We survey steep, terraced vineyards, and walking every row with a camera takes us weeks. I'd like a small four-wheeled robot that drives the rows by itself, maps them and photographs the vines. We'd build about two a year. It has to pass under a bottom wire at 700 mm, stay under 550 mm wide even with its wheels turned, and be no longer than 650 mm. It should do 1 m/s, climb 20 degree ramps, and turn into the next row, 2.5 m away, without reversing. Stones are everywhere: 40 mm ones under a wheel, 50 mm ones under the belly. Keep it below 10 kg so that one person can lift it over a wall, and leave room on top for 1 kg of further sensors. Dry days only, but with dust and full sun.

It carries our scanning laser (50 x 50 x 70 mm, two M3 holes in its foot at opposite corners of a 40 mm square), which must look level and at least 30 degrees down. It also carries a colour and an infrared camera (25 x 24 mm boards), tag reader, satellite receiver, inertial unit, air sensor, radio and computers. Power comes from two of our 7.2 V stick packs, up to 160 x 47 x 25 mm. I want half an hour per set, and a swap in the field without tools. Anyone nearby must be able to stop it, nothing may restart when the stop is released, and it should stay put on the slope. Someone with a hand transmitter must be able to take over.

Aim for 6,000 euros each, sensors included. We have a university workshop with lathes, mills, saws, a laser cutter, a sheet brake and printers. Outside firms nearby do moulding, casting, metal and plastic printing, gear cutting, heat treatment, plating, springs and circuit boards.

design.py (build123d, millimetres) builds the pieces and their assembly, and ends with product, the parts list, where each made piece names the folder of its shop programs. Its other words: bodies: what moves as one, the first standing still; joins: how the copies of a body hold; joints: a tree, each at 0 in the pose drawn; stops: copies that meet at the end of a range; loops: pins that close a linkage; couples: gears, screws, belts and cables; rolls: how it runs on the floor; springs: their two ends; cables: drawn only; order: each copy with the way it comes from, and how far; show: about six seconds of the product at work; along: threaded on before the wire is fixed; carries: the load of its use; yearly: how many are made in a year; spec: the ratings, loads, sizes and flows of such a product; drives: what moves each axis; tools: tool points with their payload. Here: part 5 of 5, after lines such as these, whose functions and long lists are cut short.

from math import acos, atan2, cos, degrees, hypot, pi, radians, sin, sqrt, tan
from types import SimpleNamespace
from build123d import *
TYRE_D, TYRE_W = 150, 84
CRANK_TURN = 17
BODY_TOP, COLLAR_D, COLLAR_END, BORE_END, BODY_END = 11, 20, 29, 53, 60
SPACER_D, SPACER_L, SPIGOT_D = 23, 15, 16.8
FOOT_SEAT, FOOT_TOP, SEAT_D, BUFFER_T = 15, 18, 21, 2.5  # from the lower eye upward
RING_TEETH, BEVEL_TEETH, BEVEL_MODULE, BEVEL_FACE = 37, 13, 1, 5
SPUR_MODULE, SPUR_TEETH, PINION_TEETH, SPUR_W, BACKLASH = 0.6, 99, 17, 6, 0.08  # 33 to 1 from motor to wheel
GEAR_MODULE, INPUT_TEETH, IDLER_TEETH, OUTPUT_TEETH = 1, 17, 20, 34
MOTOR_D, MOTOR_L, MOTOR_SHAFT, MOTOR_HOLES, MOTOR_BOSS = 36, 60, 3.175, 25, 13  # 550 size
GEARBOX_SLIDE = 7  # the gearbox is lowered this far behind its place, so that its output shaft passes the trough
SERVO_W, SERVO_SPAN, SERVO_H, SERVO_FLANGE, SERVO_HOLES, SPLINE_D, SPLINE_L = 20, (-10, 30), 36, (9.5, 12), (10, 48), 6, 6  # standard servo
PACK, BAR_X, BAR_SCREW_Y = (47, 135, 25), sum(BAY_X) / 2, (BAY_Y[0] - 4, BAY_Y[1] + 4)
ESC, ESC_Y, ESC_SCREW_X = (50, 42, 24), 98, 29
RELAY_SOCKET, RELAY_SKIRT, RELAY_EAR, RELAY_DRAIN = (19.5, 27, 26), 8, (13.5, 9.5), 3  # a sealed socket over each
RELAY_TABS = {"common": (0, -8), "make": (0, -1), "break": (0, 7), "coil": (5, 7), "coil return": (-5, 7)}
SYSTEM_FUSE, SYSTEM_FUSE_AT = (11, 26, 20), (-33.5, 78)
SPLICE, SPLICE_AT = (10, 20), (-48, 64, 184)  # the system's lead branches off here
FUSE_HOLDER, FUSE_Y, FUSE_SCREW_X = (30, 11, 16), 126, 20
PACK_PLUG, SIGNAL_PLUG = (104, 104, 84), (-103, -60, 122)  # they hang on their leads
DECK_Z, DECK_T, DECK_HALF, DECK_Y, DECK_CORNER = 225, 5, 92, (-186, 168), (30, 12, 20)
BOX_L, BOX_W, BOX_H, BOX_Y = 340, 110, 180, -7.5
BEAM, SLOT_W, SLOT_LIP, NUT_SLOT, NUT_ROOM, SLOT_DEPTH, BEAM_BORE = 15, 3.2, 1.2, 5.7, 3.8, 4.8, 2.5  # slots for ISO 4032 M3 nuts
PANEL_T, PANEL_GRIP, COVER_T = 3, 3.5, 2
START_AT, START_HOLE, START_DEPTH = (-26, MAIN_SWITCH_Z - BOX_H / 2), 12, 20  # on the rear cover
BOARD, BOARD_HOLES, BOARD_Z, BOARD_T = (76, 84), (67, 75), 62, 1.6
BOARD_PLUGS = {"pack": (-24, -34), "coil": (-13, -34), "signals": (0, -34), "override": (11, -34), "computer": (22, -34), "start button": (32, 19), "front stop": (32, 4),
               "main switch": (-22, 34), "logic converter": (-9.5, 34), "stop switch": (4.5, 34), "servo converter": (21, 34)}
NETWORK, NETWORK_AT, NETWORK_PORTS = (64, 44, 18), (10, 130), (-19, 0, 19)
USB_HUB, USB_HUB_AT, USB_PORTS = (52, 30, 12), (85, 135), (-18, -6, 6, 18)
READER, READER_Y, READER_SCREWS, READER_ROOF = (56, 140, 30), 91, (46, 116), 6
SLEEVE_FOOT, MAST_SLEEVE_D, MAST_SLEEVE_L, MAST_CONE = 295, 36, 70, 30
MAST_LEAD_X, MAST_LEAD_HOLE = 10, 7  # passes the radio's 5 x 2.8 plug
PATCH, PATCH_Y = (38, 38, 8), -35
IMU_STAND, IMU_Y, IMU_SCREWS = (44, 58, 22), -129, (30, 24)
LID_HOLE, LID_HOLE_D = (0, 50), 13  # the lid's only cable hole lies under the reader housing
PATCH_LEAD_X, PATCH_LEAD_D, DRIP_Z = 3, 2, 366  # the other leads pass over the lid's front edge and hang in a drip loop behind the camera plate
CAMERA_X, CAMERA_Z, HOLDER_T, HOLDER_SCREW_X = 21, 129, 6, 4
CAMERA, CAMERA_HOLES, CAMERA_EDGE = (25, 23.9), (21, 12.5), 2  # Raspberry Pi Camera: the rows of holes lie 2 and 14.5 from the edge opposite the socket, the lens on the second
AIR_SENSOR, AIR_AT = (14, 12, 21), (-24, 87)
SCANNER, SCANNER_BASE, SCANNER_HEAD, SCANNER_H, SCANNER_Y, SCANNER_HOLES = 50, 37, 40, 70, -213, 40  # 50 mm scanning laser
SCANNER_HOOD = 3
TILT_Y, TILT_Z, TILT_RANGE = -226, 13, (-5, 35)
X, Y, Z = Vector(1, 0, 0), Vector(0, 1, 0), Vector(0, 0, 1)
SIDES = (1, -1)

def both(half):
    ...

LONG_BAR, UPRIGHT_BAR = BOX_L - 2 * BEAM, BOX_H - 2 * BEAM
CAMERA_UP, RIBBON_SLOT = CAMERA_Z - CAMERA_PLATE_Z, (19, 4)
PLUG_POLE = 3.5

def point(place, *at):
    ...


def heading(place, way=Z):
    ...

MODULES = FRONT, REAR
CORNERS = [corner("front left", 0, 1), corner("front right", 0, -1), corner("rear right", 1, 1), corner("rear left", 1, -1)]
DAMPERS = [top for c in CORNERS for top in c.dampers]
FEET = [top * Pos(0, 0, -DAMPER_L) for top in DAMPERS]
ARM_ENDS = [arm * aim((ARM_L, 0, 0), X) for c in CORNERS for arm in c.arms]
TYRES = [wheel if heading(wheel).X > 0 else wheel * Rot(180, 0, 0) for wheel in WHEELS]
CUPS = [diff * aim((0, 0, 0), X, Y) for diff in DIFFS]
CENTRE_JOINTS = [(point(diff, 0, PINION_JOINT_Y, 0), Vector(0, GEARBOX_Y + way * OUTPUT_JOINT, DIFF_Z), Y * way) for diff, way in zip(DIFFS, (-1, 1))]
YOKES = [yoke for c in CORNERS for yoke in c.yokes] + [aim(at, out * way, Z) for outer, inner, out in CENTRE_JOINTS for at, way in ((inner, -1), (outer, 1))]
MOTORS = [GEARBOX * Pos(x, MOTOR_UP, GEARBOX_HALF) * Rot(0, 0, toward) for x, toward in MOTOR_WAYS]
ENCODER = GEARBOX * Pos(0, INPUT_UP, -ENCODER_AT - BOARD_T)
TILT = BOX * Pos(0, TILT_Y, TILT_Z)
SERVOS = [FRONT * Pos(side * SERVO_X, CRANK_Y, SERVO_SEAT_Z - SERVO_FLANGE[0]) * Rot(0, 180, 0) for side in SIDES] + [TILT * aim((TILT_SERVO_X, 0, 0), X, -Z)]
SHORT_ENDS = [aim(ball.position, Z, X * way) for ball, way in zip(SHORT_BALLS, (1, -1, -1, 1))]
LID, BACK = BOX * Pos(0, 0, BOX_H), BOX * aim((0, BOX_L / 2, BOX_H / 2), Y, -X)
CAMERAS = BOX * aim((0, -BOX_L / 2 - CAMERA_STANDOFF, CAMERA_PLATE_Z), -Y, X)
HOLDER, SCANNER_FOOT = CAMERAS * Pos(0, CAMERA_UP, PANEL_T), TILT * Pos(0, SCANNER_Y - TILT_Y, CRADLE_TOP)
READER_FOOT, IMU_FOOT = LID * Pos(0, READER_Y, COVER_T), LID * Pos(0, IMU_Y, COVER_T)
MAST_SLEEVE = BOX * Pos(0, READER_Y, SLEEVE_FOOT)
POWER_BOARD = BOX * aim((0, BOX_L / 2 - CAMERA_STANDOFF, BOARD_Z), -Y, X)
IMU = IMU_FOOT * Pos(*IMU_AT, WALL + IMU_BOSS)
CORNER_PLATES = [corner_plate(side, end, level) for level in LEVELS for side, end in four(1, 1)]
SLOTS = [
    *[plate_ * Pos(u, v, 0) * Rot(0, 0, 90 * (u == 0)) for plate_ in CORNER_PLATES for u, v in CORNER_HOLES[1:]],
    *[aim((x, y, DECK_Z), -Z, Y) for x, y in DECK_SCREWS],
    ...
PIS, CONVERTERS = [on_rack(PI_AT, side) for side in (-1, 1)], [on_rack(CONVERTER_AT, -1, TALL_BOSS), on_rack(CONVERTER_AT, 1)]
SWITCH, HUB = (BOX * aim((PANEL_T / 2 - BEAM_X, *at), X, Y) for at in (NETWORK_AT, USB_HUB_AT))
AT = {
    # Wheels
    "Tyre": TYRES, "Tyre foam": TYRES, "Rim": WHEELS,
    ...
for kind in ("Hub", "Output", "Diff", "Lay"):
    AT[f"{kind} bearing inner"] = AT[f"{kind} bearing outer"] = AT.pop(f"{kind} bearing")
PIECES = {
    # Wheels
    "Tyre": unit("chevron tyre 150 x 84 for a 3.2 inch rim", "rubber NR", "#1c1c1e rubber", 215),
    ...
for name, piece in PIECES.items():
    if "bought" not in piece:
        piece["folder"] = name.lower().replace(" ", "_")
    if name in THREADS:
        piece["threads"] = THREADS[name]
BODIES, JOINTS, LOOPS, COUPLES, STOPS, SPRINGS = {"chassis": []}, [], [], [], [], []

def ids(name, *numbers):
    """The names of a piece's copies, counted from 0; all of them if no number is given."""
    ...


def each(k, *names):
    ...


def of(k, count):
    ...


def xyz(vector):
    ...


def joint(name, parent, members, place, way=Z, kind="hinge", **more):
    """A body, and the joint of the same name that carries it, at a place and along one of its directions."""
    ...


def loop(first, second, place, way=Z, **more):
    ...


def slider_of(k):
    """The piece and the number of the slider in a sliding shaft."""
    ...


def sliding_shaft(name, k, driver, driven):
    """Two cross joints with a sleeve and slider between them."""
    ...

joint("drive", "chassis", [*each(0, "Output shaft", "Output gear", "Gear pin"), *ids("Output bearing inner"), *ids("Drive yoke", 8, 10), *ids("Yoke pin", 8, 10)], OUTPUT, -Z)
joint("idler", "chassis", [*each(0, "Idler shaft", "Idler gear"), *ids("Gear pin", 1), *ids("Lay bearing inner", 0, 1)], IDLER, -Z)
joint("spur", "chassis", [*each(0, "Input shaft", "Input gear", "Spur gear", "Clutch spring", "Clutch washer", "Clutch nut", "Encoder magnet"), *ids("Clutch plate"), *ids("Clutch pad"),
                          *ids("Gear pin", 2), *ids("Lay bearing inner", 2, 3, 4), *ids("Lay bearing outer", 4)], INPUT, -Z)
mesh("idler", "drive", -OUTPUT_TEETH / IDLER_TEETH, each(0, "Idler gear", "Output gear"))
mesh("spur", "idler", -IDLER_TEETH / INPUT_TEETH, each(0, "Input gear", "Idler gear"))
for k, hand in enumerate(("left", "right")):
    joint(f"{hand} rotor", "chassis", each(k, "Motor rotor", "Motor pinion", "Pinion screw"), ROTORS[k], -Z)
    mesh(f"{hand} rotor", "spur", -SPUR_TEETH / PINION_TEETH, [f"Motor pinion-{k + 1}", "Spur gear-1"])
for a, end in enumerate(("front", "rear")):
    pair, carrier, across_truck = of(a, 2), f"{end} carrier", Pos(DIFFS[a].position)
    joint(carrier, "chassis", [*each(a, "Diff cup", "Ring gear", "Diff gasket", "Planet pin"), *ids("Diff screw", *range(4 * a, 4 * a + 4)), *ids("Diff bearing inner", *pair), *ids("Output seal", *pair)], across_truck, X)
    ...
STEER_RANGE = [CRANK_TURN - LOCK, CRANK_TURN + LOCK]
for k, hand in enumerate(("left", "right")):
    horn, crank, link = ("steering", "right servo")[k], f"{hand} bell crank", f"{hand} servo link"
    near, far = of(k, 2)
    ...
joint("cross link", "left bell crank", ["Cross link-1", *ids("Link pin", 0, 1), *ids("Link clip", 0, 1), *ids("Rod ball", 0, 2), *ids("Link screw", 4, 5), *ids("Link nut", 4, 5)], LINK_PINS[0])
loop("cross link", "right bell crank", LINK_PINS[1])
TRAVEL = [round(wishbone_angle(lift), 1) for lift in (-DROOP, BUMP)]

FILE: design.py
for k, c in enumerate(CORNERS):
    pair, part = of(k, 2), lambda what: f"{c.name} {what}"
    lower, upper, upright, wheel = (part(what) for what in ("suspension", "upper wishbone", "upright", "wheel"))
    joint(lower, "chassis", [*each(k, "Lower wishbone", "Damper pin"), *ids("Damper clip", *pair), *each(pair[0], "Pivot ball", "Ball insert")], c.arms[0], -Y, range=TRAVEL, lifted=True, holds_by="load")
    joint(upper, "chassis", [*each(k, "Upper wishbone"), *each(pair[1], "Pivot ball", "Ball insert")], c.arms[1], -Y)
    joint(upright, lower, [*each(k, "Upright", "Link screw", "Link nut"), *ids("Ball cap", *pair), *ids("Hub bearing outer", *pair), *ids("Rod ball", pair[1])], Pos(ARM_ENDS[pair[0]].position), kind="ball")
    loop(upper, upright, Pos(ARM_ENDS[pair[1]].position), type="ball")
    joint(part("tie rod"), "chassis" if c.axle else "cross link", [*each(k, "Tie rod"), *ids("Rod end", *pair)], c.ends[0], X, "ball")
    loop(part("tie rod"), upright, c.ends[1], type="ball")
    joint(wheel, upright, [*each(k, "Tyre", "Tyre foam", "Rim", "Stub axle", "Wheel hex", "Hex pin", "Wheel washer", "Wheel nut"), *each(pair[1], "Drive yoke", "Yoke pin"), *ids("Hub bearing inner", *pair)], TYRES[k])
    sliding_shaft(c.name, k, part("side gear"), wheel)
    for n in pair:
        body, stem = part(f"damper {n % 2 + 1}"), part(f"damper rod {n % 2 + 1}")
        joint(body, "chassis", each(n, "Damper cap", "Damper body", "Preload spacer", "Rod seal", "Rod gland", "Cap seal"), DAMPERS[n], Y)
        joint(stem, body, each(n, "Damper rod", "Damper piston", "Damper foot", "Bump collar", "Damper spring"), FEET[n], kind="slide")
        loop(stem, lower, FEET[n], Y)
        SPRINGS.append({"copy": f"Damper spring-{n + 1}", "from": [body, xyz(point(DAMPERS[n], 0, 0, -COLLAR_END - SPACER_L))], "to": [stem, xyz(point(FEET[n], 0, 0, FOOT_SEAT))]})
    STOPS += [dict(joint=lower, at=at, between=each(pair[0], stop, "Damper body")) for at, stop in zip(TRAVEL, ("Damper piston", "Bump collar"))]

joint("scanner tilt", "chassis", [*each(0, "Scanner cradle", "Scanner base", "Scanner head", "Disc horn"), *ids("Scanner screw"), *ids("Disc screw"), *each(2, "Servo output", "Horn screw")], TILT, X, range=TILT_RANGE)

GEARBOX_RATIO = SPUR_TEETH / PINION_TEETH * OUTPUT_TEETH / INPUT_TEETH
MOTOR_RATED, MOTOR_PEAK, EFFICIENCY, TOP_SPEED = 0.05, 0.11, 0.85, 1000  # N m at 2.8 A, N m at the controller's 6 A a motor, -, mm/s
SHAFT_TURN = degrees(2 / TYRE_D) * RING_TEETH / BEVEL_TEETH  # degrees of the centre shafts for 1 mm of ground
SERVO_RATING = dict(rated=0.55, peak=0.8, speed=270)
DRIVES = [
    dict(joint="drive", by=each(0, "Motor can", "Motor rotor"), rated=round(2 * MOTOR_RATED * GEARBOX_RATIO * EFFICIENCY, 2), peak=round(2 * MOTOR_PEAK * GEARBOX_RATIO * EFFICIENCY, 1), speed=round(TOP_SPEED * SHAFT_TURN)),
    *[dict(joint=name, by=each(k, "Servo case", "Servo output"), **SERVO_RATING) for k, name in enumerate(("steering", "right servo", "scanner tilt"))],
]


# ======================================================================== Joins
def joined(how, first, second):
    """Joins copies in pairs; a single copy on one side serves all on the other."""
    count = max(len(first), len(second))
    return [[first[k * len(first) // count], second[k * len(second) // count], how] for k in range(count)]


YOKE_SHAFTS = [name for k in range(4) for name in each(k, "Side gear", "Stub axle")] + [name for a in range(2) for name in ("Output shaft-1", f"Bevel pinion-{a + 1}")]
# Screws that end in metal or in a plain nut, the pivot balls and the damper rods' threads are set with threadlocker;
# those that pass through acrylic go in dry, because threadlocker cracks it.
JOINS = [
    *joined("glue", ids("Tyre"), ids("Rim")), *joined("glue", ids("Planet pin"), ids("Diff cup")),
    *joined("glue", ids("Encoder magnet"), ids("Input shaft")), *joined("glue", ids("Pack pad"), ids("Battery bar")),
    # Spring pins in drilled holes, and dowels in holes reamed small
    *joined("press", ids("Hex pin"), ids("Stub axle")), *joined("press", ids("Yoke pin"), YOKE_SHAFTS), *joined("press", ids("Gear pin"), each(0, "Output shaft", "Idler shaft", "Input shaft")),
    *joined("press", ids("Lock pin"), ids("Cross block")), *joined("press", ids("Slide pin"), [ids(*slider_of(k))[0] for k in range(6)]),
    *joined("press", ids("Case dowel"), ids("Diff case", 1, 3)), *joined("press", ids("Gearbox dowel"), ids("Gearbox rear")), *joined("press", ids("Rod gland"), ids("Damper body")),
    *joined("press", [*ids("Clutch pad"), *ids("Lay bearing outer", 4)], ids("Spur gear")),
    # Yoke and wheel hexagon also keep these against their shoulders
    *joined("press", ids("Hub bearing outer", *range(8)), ids("Upright")),
    # Knurled inserts, melted in with a hot iron
    *joined("press", ids("Ball insert"), [name for k in range(4) for name in each(k, "Lower wishbone", "Upper wishbone")]),
    *joined("press", ids("Saver insert"), ids("Saver arm")), *joined("press", ids("Toe insert"), ids("Toe block")),
    *joined("press", ids("Mast insert"), ids("Mast sleeve")), *joined("press", ids("Bar insert"), ids("Chassis")),
    # Stuck on with double-sided tape, so that they can be changed
    *joined("glue", each(0, "System fuse", "Receiver"), ids("Chassis")), *joined("glue", each(0, "Network switch", "USB hub"), ids("Window panel")),
    *joined("glue", each(0, "Tag reader", "Patch antenna"), ids("Lid")),
    *joined("glue", ids("Radio"), ids("Mast sleeve")), *joined("glue", ids("Air sensor"), ids("Camera plate")),
    *joined("snap", ids("Main switch"), ids("Rear cover")),
    *joined("press", ids("Mast lead seal"), ids("Reader housing")),
    # Spring contacts grip the blades, which pull out by hand
    *joined("press", ids("Fuse"), ids("Fuse holder")), *joined("press", ids("Relay"), ids("Relay socket")),
]


# ======================================================================== Cables
# Rails:  traction  two 7.2 V packs, each with its plug, in series through a 30 A fuse: 14.4 V; with the system rail 10 A climbing and 16 A at most
#                   -> supply relay -> speed controller, which limits the current to 12 A and cuts off 3 s after a stall
#                   -> brake relay -> both motors in parallel: 1.25 ohm and 0.02 N m/A, so 2.8 A and 10 W of heat each on the steepest climb
#         system    14.4 V, 4 A, from a splice ahead of the supply relay through a 7.5 A fuse beside it -> power board: 5 A fuse, main switch, low-voltage cut-off
#         9 V       regulator on the power board, 2 A -> main computer (1.6 A), which feeds scanner, satellite receiver, inertial unit, air sensor and encoder
#         5 V       logic converter, 5 A -> both camera computers and their cameras, network switch, and USB hub with tag reader and radio
#         6 V       servo converter, 5 A, behind the stop switches and the hold relay -> override receiver -> two steering servos and the tilt servo, 1 A each
# Data:   the three computers meet at the network switch; the main computer's two USB sockets take the scanner and the hub.
# Pulses: main computer -> override receiver -> speed controller and the three servos; the hand transmitter can take them over.
# Packs:  the main computer reads the system rail on an analogue input. It warns and turns home at 13.2 V, and parks across the slope and shuts down at 12.
#         At 11.3 V the power board cuts the system rail, and with it the drives, until the main switch has been off for ten seconds.
# Stop:   either of the two stop switches, in series, drops a self-holding relay on the power board, which feeds the servo converter and the coils of both traction relays.
#         Releasing it, or switching on, starts nothing: only the start button pulls the hold relay in. The main computer reads that relay on a second input;
#         when it drops, the computer sets its pulses to neutral and ends its heartbeat until the operator gives a new order.
#         The coils' return passes the watchdog's transistor, which lets go 0.2 s after the heartbeat ends, or a second one that the receiver turns on
#         while the hand transmitter has control.
#         Without coil current, and so also switched off or with a fuse blown, the supply relay opens and the brake relay shorts the motors.
#         They then brake with 120 N for each m/s: the robot stands on 8 degrees, and creeps at 0.09 m/s on 15 and 0.16 m/s on 20.
RED, BLACK, WHITE, GREY, BLUE = "#d8402e rubber", "black rubber", "white plastic", "grey plastic", "#2f7fd6 plastic"
CABLES = []


def cable(d, finish, start, *via, body="chassis"):
    """Runs from a terminal (point, way out) through points to another; a point may bring its own direction."""
    stations = [(Vector(s[0]), Vector(s[1])) if len(s) == 2 else (Vector(s), None) for s in (start, *via)]
    stations[-1] = stations[-1][0], -stations[-1][1]
    route = []
    for k, (at, way) in enumerate(stations):
        way = way or (at - stations[k - 1][0]).normalized() + (stations[k + 1][0] - at).normalized()
        route.append([body if k == 0 else "chassis", [round(v, 1) for v in at], xyz(way.normalized())])
    CABLES.append(dict(d=d, finish=finish, through=route))


def terminal(place, x, y, z, way=Z):
    return point(place, x, y, z), heading(place, way)


def plug(name):
    return terminal(POWER_BOARD, *BOARD_PLUGS[name], BOARD_T + 7)


def grommet(k, x, y, way=Z):
    """Two stations that lead a cable straight through the deck."""
    return [(point(AT["Grommet"][k], x, y, DECK_T / 2) + way * step_, way) for step_ in both(5)]


def plug_half(name, way, k=0, x=0):
    """The terminal in one half of a hanging pair of plugs."""
    return terminal(AT[name][k], *(way * 2 + X * x), way)


def lid_hole(x, y, z=COVER_T / 2):
    return point(LID, LID_HOLE[0] + x, LID_HOLE[1] + y, z), -Z


def drip_loop(down, up, out):
    """Stations over the lid's front edge at x = down, round a loop that hangs outside the frame, and in under the cross bar at x = up."""
    front, top, under = BOX_Y - BOX_L / 2, DECK_Z + BOX_H + COVER_T, DECK_Z + BOX_H - BEAM
    y = front - out
    return [((down, front + 4, top + out), -Y), ((down, y, top - 4), -Z), ((down, y, DRIP_Z + 7), -Z), (((down + up) / 2, y, DRIP_Z), X * (up - down)),
            ((up, y, DRIP_Z + 7), Z), ((up, y, under - 12), Z), ((up, front + 4, under - 8 + out), Y)]


def header(side, y):
    return terminal(AT["Main computer"][0], side * 40, y, BOARD_T + 8.5)


def front_port(x, z):
    return terminal(AT["Main computer"][0], x, -54.5, BOARD_T + z, -Y)


def pack_lead(k, x):
    return terminal(AT["Battery pack"][k], x, PACK[1], PACK[2] - 4, Y + Z / 2)


def relay_tab(k, name):
    """A chamber of a relay's socket. The first relay is the supply's, whose break blade is plugged and never live; the second is the brake's."""
    return terminal(AT["Relay socket"][k], *RELAY_TABS[name], RELAY_SOCKET[2] + 1)


def system_fuse(side):
    return terminal(AT["System fuse"][0], 0, side * 8, SYSTEM_FUSE[2])


def network_port(k):
    return terminal(SWITCH, NETWORK_PORTS[k], 0, NETWORK[2] - 12)


def usb_port(k):
    return terminal(HUB, USB_PORTS[k], 0, USB_HUB[2] - 9)


def fuse_tab(side):
    return terminal(AT["Fuse holder"][0], side * 12.5, 0, FUSE_HOLDER[2])


def controller(x, y):
    return terminal(AT["Speed controller"][0], x, y * 18.5, ESC[2])


def receiver(x, y=1):
    return terminal(AT["Receiver"][0], x, y * 6, 14)


# ---- Traction
for k, side in enumerate((-1, 1)):
    onward = {
        (-1, RED): [(-104, 70, 140), (point(AT["Splice"][0], 0, 0, -SPLICE[1] / 2), X), plug_half("Splice", -Z)], (-1, BLACK): [(-98, 84, 140), (-72, 100, 163), (-28, 122, 163), fuse_tab(-1)],
        (1, RED): [(104, 80, 142), (74, 100, 164), (28, 124, 162), fuse_tab(1)], (1, BLACK): [(98, 84, 138), (68, 92, 163), (26, 112, 172), controller(12, 1)],
    }
    for colour, out in ((RED, 1), (BLACK, -1)):
        pole, (_, y, z) = side * out * PLUG_POLE, PACK_PLUG
        x = side * PACK_PLUG[0] + pole
        cable(3.5, colour, pack_lead(k, side * (13 + 3 * out)), (side * (82 + 3 * out), 123, 140), (x - side * 2, 128, 131), ((x, y + 23, z + 14), -Z), ((x, y + 8, z), -Y), plug_half("Pack plug", -Z, k, pole))
        cable(3.5, colour, plug_half("Pack plug", Z, k, pole), ((x, y - 8, z), -Y), ((x, y - 22, z + 14), Z), *onward[side, colour])
cable(3.5, RED, plug_half("Splice", Z, x=2), ((-24, 62, 184), X), relay_tab(0, "make"))
cable(3.5, RED, relay_tab(0, "common"), ((-11, 88, 188), Y), (-12, 112, 175), controller(-12, 1))
cable(2.5, RED, controller(-6, -1), ((-4, 79.5, 170), Z), ((3, 67, 183), X - 1.3 * Y), relay_tab(1, "make"))
cable(2.5, BLACK, controller(22, -1), ((22.5, 80.5, 168), Z), ((16.5, 74.3, 178), -X - Y), relay_tab(1, "break"))
(PLUS, MINUS), (FAR_PLUS, FAR_MINUS) = [[point(motor, pole * 13.4, 0, -MOTOR_L - 6) for pole in SIDES] for motor in MOTORS]
cable(2.5, RED, (PLUS, Y + Z - X / 2), ((20, 49, 184), Y / 2 - X), relay_tab(1, "common"))
cable(2.5, BLACK, (MINUS, X + Y / 3), ((26, 54, 160), Y), ((26, 70, 160), Y), controller(22, -1))
for colour, near, far in ((RED, PLUS, FAR_PLUS), (BLACK, MINUS, FAR_MINUS)):  # soldered from motor to motor
    cable(2.5, colour, (near, Y / 4 - X), (far, Y / 4 + X))

# ---- Supply and stop circuit
cable(3.5, RED, plug_half("Splice", Z, x=-2), ((-38, 66, 184), X), ((-25, 79, 175), Y - Z), system_fuse(1))
cable(2, RED, system_fuse(-1), (-33, 80, 184), (-18, 94, 197), (8, 104, 202), *grommet(1, -4.5, 0), (-4, 124, 248), plug("pack"))
cable(2, BLACK, controller(12, 1), (18, 114, 185), *grommet(1, -2, 4), (-4, 128, 247), plug("pack"))
cable(1.5, RED, relay_tab(0, "coil"), (-14, 58, 192), (10, 94, 204), *grommet(1, -2.5, -3.5), (2, 119, 253), plug("coil"))
cable(1.5, BLACK, relay_tab(0, "coil return"), (-4, 58, 190), (15, 94, 203), *grommet(1, 0, -4.5), (4, 119, 256), plug("coil"))
cable(1.5, RED, relay_tab(1, "coil"), (17, 74, 187), (24, 98, 199), *grommet(1, 3, -2), (6, 123, 255), plug("coil"))
cable(1.5, BLACK, relay_tab(1, "coil return"), (9, 77, 185), (20, 101, 198), *grommet(1, 0, 0), (4, 123, 251), plug("coil"))
cable(2, GREY, receiver(4), (12, -96, 160), (36, -70, 166), (54, -39, 163), (52, 13, 162), (42, 70, 178), (28, 106, 198), *grommet(1, 3.5, 2.5), (18, 126, 249), plug("override"))
cable(3, RED, plug("main switch"), ((-12, 130, 332), X + Z), terminal(AT["Main switch"][0], 0, 0, -17, -Z))
cable(3, BLACK, plug("stop switch"), (4, 122, 328), (2, 114, 348), (0, 120, 366), terminal(AT["Stop switch"][0], 0, 0, -30, -Z))
cable(3, BLACK, plug("front stop"), (38, 110, 297), (41, 60, 304), (41, 0, 306), ((33, -81.5, 305), -Y), *[terminal(AT["Panel grommet"][0], 0, 0, z) for z in (-2, PANEL_T + 2)],
      (72, -114, 294), terminal(AT["Stop switch"][1], 0, 0, -30, -Z))
cable(2, BLACK, plug("start button"), ((28, 129, 325), Z), terminal(AT["Start button"][0], 0, 0, -START_DEPTH, -Z))
cable(3, BLACK, plug("computer"), (20, 126, 260), (8, 108, 254), terminal(AT["Main computer"][0], 0, 55, BOARD_T + 6, Y))
cable(3, GREY, header(1, 30), (34, 80, 272), (14, 120, 268), plug("signals"))
cable(3, RED, plug("logic converter"), (-16, 90, 320), (-28, -10, 322), (-36, -70, 318), (-30, -108, 320), terminal(CONVERTERS[0], -8, -11.5, BOARD_T + 5, -X))
cable(3, RED, plug("servo converter"), (23, 90, 322), (28, -10, 330), (31, -80, 334), (32, -120, 340), terminal(CONVERTERS[1], 0, 11.5, BOARD_T + 10))
cable(3, RED, terminal(CONVERTERS[0], -8, 11.5, BOARD_T + 5, -X), (-32, -102, 356), (-34, -76, 375), ((-34, -56, 381), Y), ((-23, -44, 375.5), 2 * X - Z), terminal(PIS[0], -29, 31, BOARD_T + 1.5, -X))
cable(3, RED, terminal(CONVERTERS[0], 8, 11.5, BOARD_T + 5, X), (-24, -156, 350), (-12, -166, 360), (8, -162, 366), (9, -135, 370), terminal(PIS[1], -29, 31, BOARD_T + 1.5, -X))
cable(3, RED, terminal(CONVERTERS[1], 0, -11.5, BOARD_T + 10), (31, -136, 306), (10, -146, 266), (-14, -146, 246), *grommet(2, 3.5, 0, -Z), (-12, -134, 190), receiver(-4, -1))

# ---- Pulses and encoder
cable(4, WHITE, header(-1, 26), (-34, 76, 275), (-26, 102, 262), *grommet(0, -3, 0, -Z), (-40, 100, 194), (-60, 70, 172), (-74, 10, 164), (-86, -42, 160), ((-103, -60, 133), -Z), plug_half("Signal plug", Z))
cable(4, WHITE, plug_half("Signal plug", -Z), ((-103, -60, 111), -Z), (-103, -44, 91), (-103, -14, 93), (-103, 4, 118), (-103, -8, 154),
      (-101, -41, 176), (-97, -78, 173), (-84, -102, 158), (-62, -122, 160), (-30, -120, 166), receiver(-12, -1))
cable(3, GREY, terminal(ENCODER, 0, -5, 0, -Z), (-12, 26, 137), (-34, 46, 143), (-45, 74, 164), (-28, 106, 196), *grommet(0, 3, 0), (-22, 96, 268), (-33, 68, 281), header(-1, 18))
for k, side in enumerate(SIDES):
    cable(3, BLACK, terminal(SERVOS[k], 0, SERVO_SPAN[0], 5 - SERVO_H, -Y), ((side * 39, -120, 150), -X * side), ((side * 25, -114, 152), Y / 3 - X * side), receiver(side * 12))
cable(3, RED, receiver(-4), (-12, -96, 160), (-36, -70, 166), (-54, -39, 161), (-52, 13, 162), (-44, 50, 174), (-23, 74, 171), controller(-20, -1))
for x, colour in zip((-1.4, 0, 1.4), (BLACK, RED, WHITE)):  # the tilt servo's flat lead
    bends = [((x - 76, -255, 249), Z), ((x - 73, -243, 260), Y), (x - 71, -212, 258), (x - 75, -195, 240), (x - 76, -190, 214), (x - 58, -150 - x, 200), (x - 10, -126 - x, 178)]
    cable(1.3, colour, terminal(SERVOS[2], 0, SERVO_SPAN[0], 5 - SERVO_H + x, -Y), *bends, receiver(4 + x, -1))

# ---- Sensors
cable(4, WHITE, terminal(SCANNER_FOOT, -SCANNER / 2 - SCANNER_HOOD, 14, 14, -X), (-56, -202, 274), (-84, -197, 246), (-88, -200, 205), (-72, -204, 176), (-30, -208, 158), (20, -212, 140), (52, -212, 134), (58, -212, 152),
      (20, -208, 172), (-30, -200, 196), (-58, -182, 200), (-48, -154, 195), *grommet(2, -2.5, 0), (-27, -134, 248), (-28, -90, 242), (-20, -44, 246), front_port(-14, 4), body="scanner tilt")
for k, (side, camera) in enumerate(((-1, "Colour camera"), (1, "Infrared camera"))):
    slot = point(CAMERAS, side * CAMERA_X, CAMERA_UP + 20, PANEL_T / 2), Y
    cable(0.5, WHITE, terminal(AT[camera][0], 0, CAMERA[1] / 2, -1.4, Y), slot, (side * 26, -150, 374), (side * 28, -100, 352), terminal(PIS[k], -16.5, -4, BOARD_T + 5.5))
    onward = [((-18, -52, 278), Y), (-12, -32, 305), (-8, -20, 340)], [(30, -88, 274), (31, -60, 274), (22, -32, 302), (0, -2, 345)]
    cable(4, GREY, terminal(PIS[k], -17.5, -42.5, BOARD_T + 7, -Y), *onward[k], ((-28, network_port(k)[0].Y, 355), -X), network_port(k))
cable(4, GREY, front_port(8, 7), ((8, -38, 268), Z), (8, -18, 296), (2, 16, 340), ((-28, 21.5, 355), -X), network_port(2))
cable(3, BLACK, front_port(-14, 11), ((-14, -33, 270), Z), (-14, -12, 294), (-14, 46, 338), ((-34, 59.5, 360), -X), usb_port(0))
cable(2, RED, terminal(CONVERTERS[0], 0, 11.5, BOARD_T + 10), (-40, -120, 356), (-41, -90, 366), (-39, -52, 360), terminal(SWITCH, -NETWORK[0] / 2, 0, 8, -X))
cable(2, RED, terminal(SWITCH, NETWORK[0] / 2, 5, 6, X), terminal(HUB, -USB_HUB[0] / 2, 0, 6, -X))
cable(PATCH_LEAD_D, BLACK, terminal(AT["Patch antenna"][0], 0, -PATCH[1] / 2, 4, -Y), *[terminal(IMU_FOOT, PATCH_LEAD_X, -y, PATCH_LEAD_D / 2, -Y) for y in both(IMU_STAND[1] / 2 + 1)],
      *drip_loop(PATCH_LEAD_X, -11, 2.8), (-22, -140, 385), (-35, -110, 368), (-36, -100, 340), (-34, -92, 290), terminal(AT["Satellite receiver"][0], -12, 14, BOARD_T + 9))
cable(3, BLACK, terminal(AT["Satellite receiver"][0], 10, -15, BOARD_T + 6), (-30, -98, 252), (-32, -50, 266), (-36, -8, 274), header(-1, -30))
for n, colour in enumerate((RED, BLUE)):
    x = both(2)[n]
    cable(1.5, colour, terminal(IMU, 3 * x - 6, 13, BOARD_T + 10), ((3 * x - 6, -139, 430), -Y), (x - 4, -158, 422), *drip_loop(-3, 11, 5.5 + x / 2.5),
          (20 + x, -140, 388), (26 + x, -76, 386), (28 + x, -30, 360), (34 + x, 6, 290), header(1, -26 + 2 * x))
cable(3, BLACK, terminal(AT["Tag reader"][0], 0, -38, 10, -Y), lid_hole(0, 2, -1), (-4, 70, 374), ((-34, 83.5, 360), -X), usb_port(2))
cable(3, BLACK, terminal(AT["Radio"][0], 5, 0, 18, X - 2 * Z), (point(MAST_SLEEVE, MAST_LEAD_X, 0, MAST_CONE), -Z), (point(MAST_SLEEVE, MAST_LEAD_X, 0, 10), -Z), (6, 83.5, 495), (7, 83.5, 465),
      *[terminal(AT["Mast lead seal"][0], 0, 0, z, -Z) for z in (READER_ROOF, 0)], ((10, 73.5, 421), -Y), (4, 46, 424), lid_hole(0, -2), (-6, 58, 370), ((-34, 71.5, 360), -X), usb_port(1))
cable(1.2, BLACK, terminal(AT["Radio"][0], 0, 1, 22), terminal(AT["Antenna foot"][0], 0, 0, -12, -Z))
cable(3, RED, terminal(AT["Air sensor"][0], 0, -AIR_SENSOR[2] / 2, 3, -Y), ((-24, -179, 288), Y), (-30, -140, 288), (-32, -60, 288), (-36, 6, 278), header(-1, -20))


# ======================================================================== Order of assembly
def step(names, way, travel, **more):
    return [{"put": names, "from": xyz(way), "travel": travel, **more}]


def first(name, k=0):
    return [{"put": ids(name, k)}]


def put(name, numbers=(), way=Z, travel=30):
    """Copies come along a direction of their own place; those that come the same way go in together."""
    ways = {}
    for k in [numbers] if isinstance(numbers, int) else numbers or range(len(AT[name])):
        ways.setdefault(tuple(xyz(heading(AT[name][k], way))), []).append(f"{name}-{k + 1}")
    return [entry for direction, names in ways.items() for entry in step(names, direction, travel)]


def put_bearing(kind, k, way=Z, travel=40):
    return step(each(k, f"{kind} bearing inner", f"{kind} bearing outer"), heading(AT[f"{kind} bearing inner"][k], way), travel)


def group(name, steps, way, travel):
    """What is built on the bench and then goes in as one."""
    return [{"group": name, "steps": steps}, *step([f"@{name}"], way, travel)]


def build_damper(n):
    return [*first("Damper body", n), *put("Rod seal", n, -Z, 10), *put("Rod gland", n, -Z, 10), *put("Damper rod", n, Z, 90), *put("Damper piston", n, Z, 50), *put("Bump collar", n, -Z), *put("Preload spacer", n, -Z, 60),
            *put("Damper spring", n, -Z, 50), *put("Damper foot", n, -Z), *put("Cap seal", n, -Z), *put("Damper cap", n)]


def build_carrier(a):
    near, far = of(a, 2)
    return [*first("Diff cup", a), *put("Output seal", near, -Z), *put("Side gear", near, -Z, 40), *step(ids("Planet gear", near, far), heading(CUPS[a], -Z), 20), *put("Planet pin", a), *put("Diff gasket", a, -Z),
            *put("Side gear", far), *put("Output seal", far), *put("Ring gear", a), *put("Diff screw", of(a, 4)), *put_bearing("Diff", near), *put_bearing("Diff", far)]


def fit_yoke(n, way=-Z):
    return [*put("Drive yoke", n, way), *put("Yoke pin", n, Z, 18)]


def fit_cross(n, shaft, k):
    """The block and its thick pin go into the yoke; the thin pin takes the shaft's fork and locks the thick one."""
    return [*step(ids("Cross block", n), heading(YOKES[n], -Z), 15), *put("Cross pin", n, Z, 16), *put(shaft, k), *put("Lock pin", n, Z, 16)]


def build_hub(k):
    c, out = CORNERS[k], heading(CORNERS[k].upright, X)
    steps = [*first("Upright", k), *put_bearing("Hub", 2 * k, -Z), *put_bearing("Hub", 2 * k + 1),
             *group(f"{c.name} stub axle", [*first("Stub axle", k), *fit_yoke(2 * k + 1), *fit_cross(2 * k + 1, *slider_of(k))], -out, 70)]
    for n in of(k, 2):
        stud = heading(ARM_ENDS[n])
        steps += step(ids("Pivot ball", n), out, 35, turn=dict(at=xyz(ARM_ENDS[n].position), axis=xyz(stud.cross(out).normalized()), angle=round(stud.get_angle(out), 2)))
    steps += [*put("Ball cap", of(k, 2)), *put("Wheel hex", k, Z, 40), *put("Hex pin", k, Z, 18)]
    for n, arm in zip(of(k, 2), ("Lower wishbone", "Upper wishbone")):
        steps += group(f"{c.name} {arm.lower()} with insert", [*first(arm, k), *put("Ball insert", n)], heading(ARM_ENDS[n], -Z), 15)
    return steps


def build_axle(a):
    end, pair, sideways, outward = ("front", "rear")[a], of(a, 2), heading(MODULES[a], X), heading(MODULES[a], -Y)
    pinion = [*first("Bevel pinion", a), *put_bearing("Hub", 8 + 2 * a), *put_bearing("Hub", 9 + 2 * a)]
    steps = [*first("Diff case", pair[1]), *put("Case dowel", pair), *group(f"{end} carrier", build_carrier(a), sideways, 60), *group(f"{end} pinion", pinion, sideways, 40), *put("Diff case", pair[0], X, 40)]
    for k in pair:
        steps += [*fit_yoke(2 * k), *put("Bulkhead", k, X, 40)]
    steps += [*put("Case screw", of(a, 4), Z, 45), *put("Case nut", of(a, 4))]
    for k in pair:
        steps += [*fit_cross(2 * k, "Shaft sleeve", k), *group(f"{CORNERS[k].name} hub", build_hub(k), heading(CORNERS[k].sleeve), 90), *put("Slide pin", k, Z, 12),
                  *step(ids("Hinge pin", *of(k, 2)), outward, 75), *put("Hinge clip", of(k, 4), -X, 10)]
        for n in of(k, 2):
            steps += group(f"damper {n + 1}", build_damper(n), heading(DAMPERS[n]), 120)
        steps += [*step(ids("Damper pin", k), outward, 60), *put("Damper clip", of(k, 2), -X, 10)]
    return [*steps, *put("Shock tower", a, Z, 70), *put("Tower screw", of(a, 4), Z, 15), *step(ids("Tower pin", *pair), outward, 50), *put("Tower clip", of(a, 4), -X, 10)]


def build_gearbox():
    steps = [*first("Gearbox rear"), *put("Gearbox dowel")]
    for k, name in enumerate(("Output", "Idler", "Input")):
        kind, n = ("Lay", 2 * k - 2) if k else ("Output", 0)
        steps += [*put_bearing(kind, n + 1, -Z), *group(f"{name.lower()} shaft", [*first(f"{name} shaft"), *put(f"{name} gear", 0, -Z, 50), *put("Gear pin", k, Z, 25)], -Y, 60), *put_bearing(kind, n, Z, 50)]
    steps += [*put("Gearbox front", 0, Z, 60), *put("Gearbox screw"), *put("Motor plate", 0, Z, 50), *put("Plate screw", (), Z, 35), *put("Encoder magnet", 0, -Z), *put("Encoder", 0, -Z), *put("Encoder screw")]
    for k in range(2):
        steps += [*step(each(k, "Motor can", "Motor rotor"), Y, 40), *put("Motor screw", of(k, 2)), *put("Motor pinion", k), *put("Pinion screw", k, Z, 10)]
    spur = [*first("Spur gear"), *put_bearing("Lay", 4), *put("Clutch pad")]
    steps += [*put("Clutch plate", 0, Z, 45), *group("spur gear with pegs", spur, -Y, 45)]
    for name, k in (("Clutch plate", 1), ("Clutch spring", 0), ("Clutch washer", 0), ("Clutch nut", 0)):
        steps += put(name, k, Z, 45)
    return steps


def build_centre_shaft(a):
    inner, outer = 8 + 2 * a, 9 + 2 * a
    far_half = [*first("Drive yoke", outer), *fit_cross(outer, *slider_of(4 + a))]
    return [*first("Drive yoke", inner), *fit_cross(inner, "Shaft sleeve", 4 + a), *group(f"centre slider {a + 1}", far_half, CENTRE_JOINTS[a][2], 70), *put("Slide pin", 4 + a, Z, 12)]


def fit_tie_rod(k):
    ends = [entry for n in of(k, 2) for entry in step(each(n, "Rod end", "Rod ball"), heading(AT["Rod end"][n], -X), 15)]
    return group(f"{CORNERS[k].name} tie rod", [*first("Tie rod", k), *ends], Z, 20)


def fit_link_pins(*numbers):
    return [*put("Link pin", numbers, Z, 12), *put("Link clip", numbers, -X, 6)]


def fit_servo_link(k):
    ends = [entry for n in of(k, 2) for entry in step(each(n, "Short end", "Short ball"), heading(SHORT_ENDS[n], -X), 12)]
    return [*group(f"servo link {k + 1}", [*first("Servo link", k), *ends], -Z, 15), *put("Servo horn", k, -Z), *put("Short screw", of(k, 2), Z, 12)]


def build_steering():
    steps = first("Cross link")
    for k, hand in enumerate(("left", "right")):
        arm = group(f"{hand} saver arm", [*first("Saver arm", k), *put("Saver insert", k)], Z, 50)
        crank = [*first("Bell crank", k), *arm, *put("Saver spring", k, Z, 40), *put("Saver collar", k), *put("Saver clip", k, -X, 15), *put("Crank post", k, Z, 50)]
        steps += [*group(f"{hand} bell crank", crank, -Z, 60), *fit_link_pins(k), *fit_servo_link(k), *fit_tie_rod(k), *put("Link screw", 4 + k), *put("Link nut", 4 + k)]
    return steps


def build_side(side):
    """One side of the frame; the nuts for everything that is screwed to it slide into the bars first."""
    s, plates = (side + 1) // 2, [n for n, place in enumerate(CORNER_PLATES) if side * place.position.X > 0]

    def bar(name, n, way, travel):
        middle, along = AT[name][n].position, heading(AT[name][n])
        nuts = [nut_ for nut_, slot in zip(ids("Slot nut") + ids("Sprung nut"), SLOTS) if (slot.position - middle).cross(along).length < BEAM]
        return group(f"{name.lower()} {n + 1}", [*first(name, n), *step(nuts, along, LONG_BAR)], way, travel)

    steps = [*first(("Window panel", "Far panel")[s]), *bar("Long bar", s, -Z, 20), *bar("Long bar", 2 + s, Z, 20), *bar("Upright bar", 2 - 2 * s, Y, 20), *bar("Upright bar", 3 - 2 * s, -Y, 20)]
    steps += step(each(0, "Network switch", "USB hub"), X, 20) if side < 0 else put("Panel grommet")
    return [*steps, *put("Corner plate", plates), *put("Corner screw", [k for n in plates for k in of(n, 4)])], plates


def fit_frame():
    (left, left_plates), (right, right_plates) = build_side(1), build_side(-1)
    return [*group("left side", left, X, 60), *step(ids("Cross bar"), -X, 130), *put("End screw", left_plates), *group("right side", right, -X, 60), *put("End screw", right_plates)]


def build_rack():
    boards = [entry for name in ("Camera computer", "Logic converter", "Servo converter", "Satellite receiver") for entry in put(name)]
    return [*first("Board rack"), *boards, *put("Module screw")]


def build_lid():
    housing = [*first("Reader housing"), *put("Mast"), *put("Mast nut", (0, 1)), *put("Mast lead seal")]
    cap = [*first("Sleeve cap"), *step(each(0, "Antenna foot", "Antenna"), Z, 20), *put("Mast nut", 2)]
    sleeve = [*first("Mast sleeve"), *put("Mast insert")]
    return [*first("Lid"), *put("Lid grommet"), *put("Tag reader"), *put("Patch antenna"), *group("mast", housing, Z, 30), *put("Reader screw", (), Z, 40), *put("IMU stand"), *put("Stand screw"), *put("Lid nut"),
            *put("Inertial unit"), *put("IMU screw"), *put("Mast nut", 3, -Z), *group("mast sleeve", sleeve, Z, 20), *put("Radio", 0, Z, 45), *group("antenna", cap, Z, 20), *put("Cap screw")]

def build_box():
    back = [*first("Rear cover"), *put("Stop switch", 0, Z, 40), *put("Stop nut", 0, -Z, 40), *put("Start button"), *put("Start nut", 0, -Z), *put("Main switch"),
            *put("Board screw"), *put("Plate spacer", range(4, 8)), *put("Power board"), *put("Board nut")]
    front_stop = [*first("Stop plate"), *put("Stop switch", 1, Z, 40), *put("Stop nut", 1, -Z, 40)]
    cameras = [*first("Camera plate"), *put("Camera holder"), *put("Holder screw"), *put("Colour camera"), *put("Infrared camera"), *put("Camera screw"), *put("Air sensor")]
    scanner = [*first("Scanner cradle"), *put("Disc horn", 0, -Z), *put("Disc screw", (), Z, 10), *step(each(0, "Scanner base", "Scanner head"), Z, 20), *put("Scanner screw")]
    posts = [entry for k in range(4) for entry in group(f"deck post {k + 1}", [*first("Deck bracket", k), *put("Deck post", k, -Z), *put("Deck post screw", k)], -Z, 30)]
    return [
        *first("Deck"), *put("Grommet"), *group("board rack", build_rack(), Z, 30), *put("Rack screw", (), Z, 15), *put("Deck washer"), *put("Rack nut"),
        *put("Main computer"), *put("Computer screw"), *fit_frame(), *posts, *put("Deck screw"), *group("lid", build_lid(), Z, 30), *put("Lid screw"), *group("rear cover", back, Y, 50), *put("Rear screw"),
        *put("Plate spacer", range(4)), *group("cameras", cameras, -Y, 30), *put("Camera plate screw"),
        *put("Tilt mount", 0, -Y), *put("Mount screw"), *step(each(2, "Servo case", "Servo output"), -Z, 40), *put("Servo screw", of(2, 4)), *group("scanner", scanner, X, 100),
        {"put": ids("Horn screw", 2), "path": [[12, 0, 0], [0, 0, -30]]}, *put("Tilt cheek", 0, -Y, 80), *put("Cheek screw"), *put("Link pin", 2, Z, 12), *put("Link clip", 2, -X, 15),
        *group("front stop", front_stop, -Y, 40), *put("Stop plate screw"),
    ]


def build_truck():
    steps = [*first("Chassis"), *put("Bar insert"), {"group": "gearbox", "steps": build_gearbox()},
             {"put": ["@gearbox"], "path": [[0, 0, GEARBOX_SLIDE], [0, GEARBOX_SLIDE, 0], [0, 0, 80]]}, *put("Foot screw"),
             {"put": ids("Gear cover"), "path": [[0, -34, 0], [0, 0, 70]]}, *put("Cover screw"), *put("Cover plug")]
    for a, end in enumerate(("front", "rear")):
        out = CENTRE_JOINTS[a][2]
        steps += [*group(f"{end} centre shaft", build_centre_shaft(a), out, 30), *put("Yoke pin", 8 + 2 * a, Z, 18), *group(f"{end} axle", build_axle(a), out, 80), *put("Yoke pin", 9 + 2 * a, Z, 18)]
    toe = [*first("Toe block"), *put("Toe insert"), *fit_tie_rod(2), *fit_tie_rod(3), *put("Toe screw")]
    bumper = [*first("Bumper mount"), *put("Bumper", 0, -Y), *put("Bumper screw", (4, 5))]
    steps += [*put("Chassis screw", range(4), Z, 15), *[entry for k in range(2) for entry in step(each(k, "Servo case", "Servo output"), Z, 40)], *put("Servo screw", range(8)),
              *group("steering", build_steering(), -Z, 80), *put("Horn screw", (0, 1)), *put("Post top screw"), *group("toe links", toe, -Z, 60), *put("Link screw", range(4)), *put("Link nut", range(4), Z, 10),
              *put("Lower brace", (), -Z, 60), *put("Chassis screw", range(4, 8), Z, 15), *group("bumper", bumper, Y, 30), *put("Bumper screw", range(4), Z, 15),
              *put("Skid plate", (), -Z), *put("Belly plate", 0, -Z), *put("Skid screw"), *put("Post screw")]
    for name in ("Relay", "Relay socket", "Relay screw", "System fuse", "Receiver", "Speed controller", "Controller screw", "Fuse holder", "Fuse screw", "Fuse", "Battery pack", "Pack spacer", "Pack plug", "Signal plug", "Splice"):
        steps += put(name)
    for k in range(2):
        steps += group(f"battery bar {k + 1}", [*first("Battery bar", k), *put("Pack pad", of(k, 2), -Z)], Z, 30)
    steps += [*put("Bar screw"), *group("box", build_box(), Z, 60), *put("Socket screw", (), Z, 20)]
    for k, c in enumerate(CORNERS):
        wheel = [*first("Tyre", k), *put("Tyre foam", k, Z, 90), *put("Rim", k, Z, 90)]
        steps += [*group(f"{c.name} wheel", wheel, heading(c.hub), 80), *put("Wheel washer", k), *put("Wheel nut", k)]
    return steps


def scene(seconds, mm, steering=CRANK_TURN, tilt=0, lifts=(0, 0, 0, 0)):
    wheels = {f"{c.name} suspension": lift for c, lift in zip(CORNERS, lifts)}
    return {"move": {"roll": mm, "drive": round(mm * SHAFT_TURN), "steering": steering, "scanner tilt": tilt, **wheels}, "seconds": seconds, "steady": True}


product = {
    "name": "Vineyard monitoring robot",
    "yearly": 2,
    "pieces": PIECES,
    "bodies": BODIES, "joints": JOINTS, "loops": LOOPS, "couples": COUPLES, "stops": STOPS, "springs": SPRINGS, "joins": JOINS, "drives": DRIVES,
    "rolls": {"along": [0, -1, 0], "wheels": [["front left wheel", "Tyre-1"], ["rear left wheel", "Tyre-4"]]},
    "tools": [{"on": "Lid-1", "at": [0, BOX_Y, DECK_Z + BOX_H + COVER_T], "payload_kg": 1}],
    "carries": [{"on": ["Lid-1"], "newtons": 10}],
    "cables": CABLES,
    "order": build_truck(),
    "show": [
        scene(0.7, 60), scene(1.2, 260, tilt=TILT_RANGE[1]), scene(0.6, 350, tilt=20, lifts=(0, 20, 0, 6)), scene(0.6, 440, tilt=TILT_RANGE[0]),
        scene(1.1, 520, STEER_RANGE[1], 15), scene(1.8, 620, STEER_RANGE[0]),
    ],
    "spec": {
        "grams": 7500,
        "volts": 14.4,
    },
}
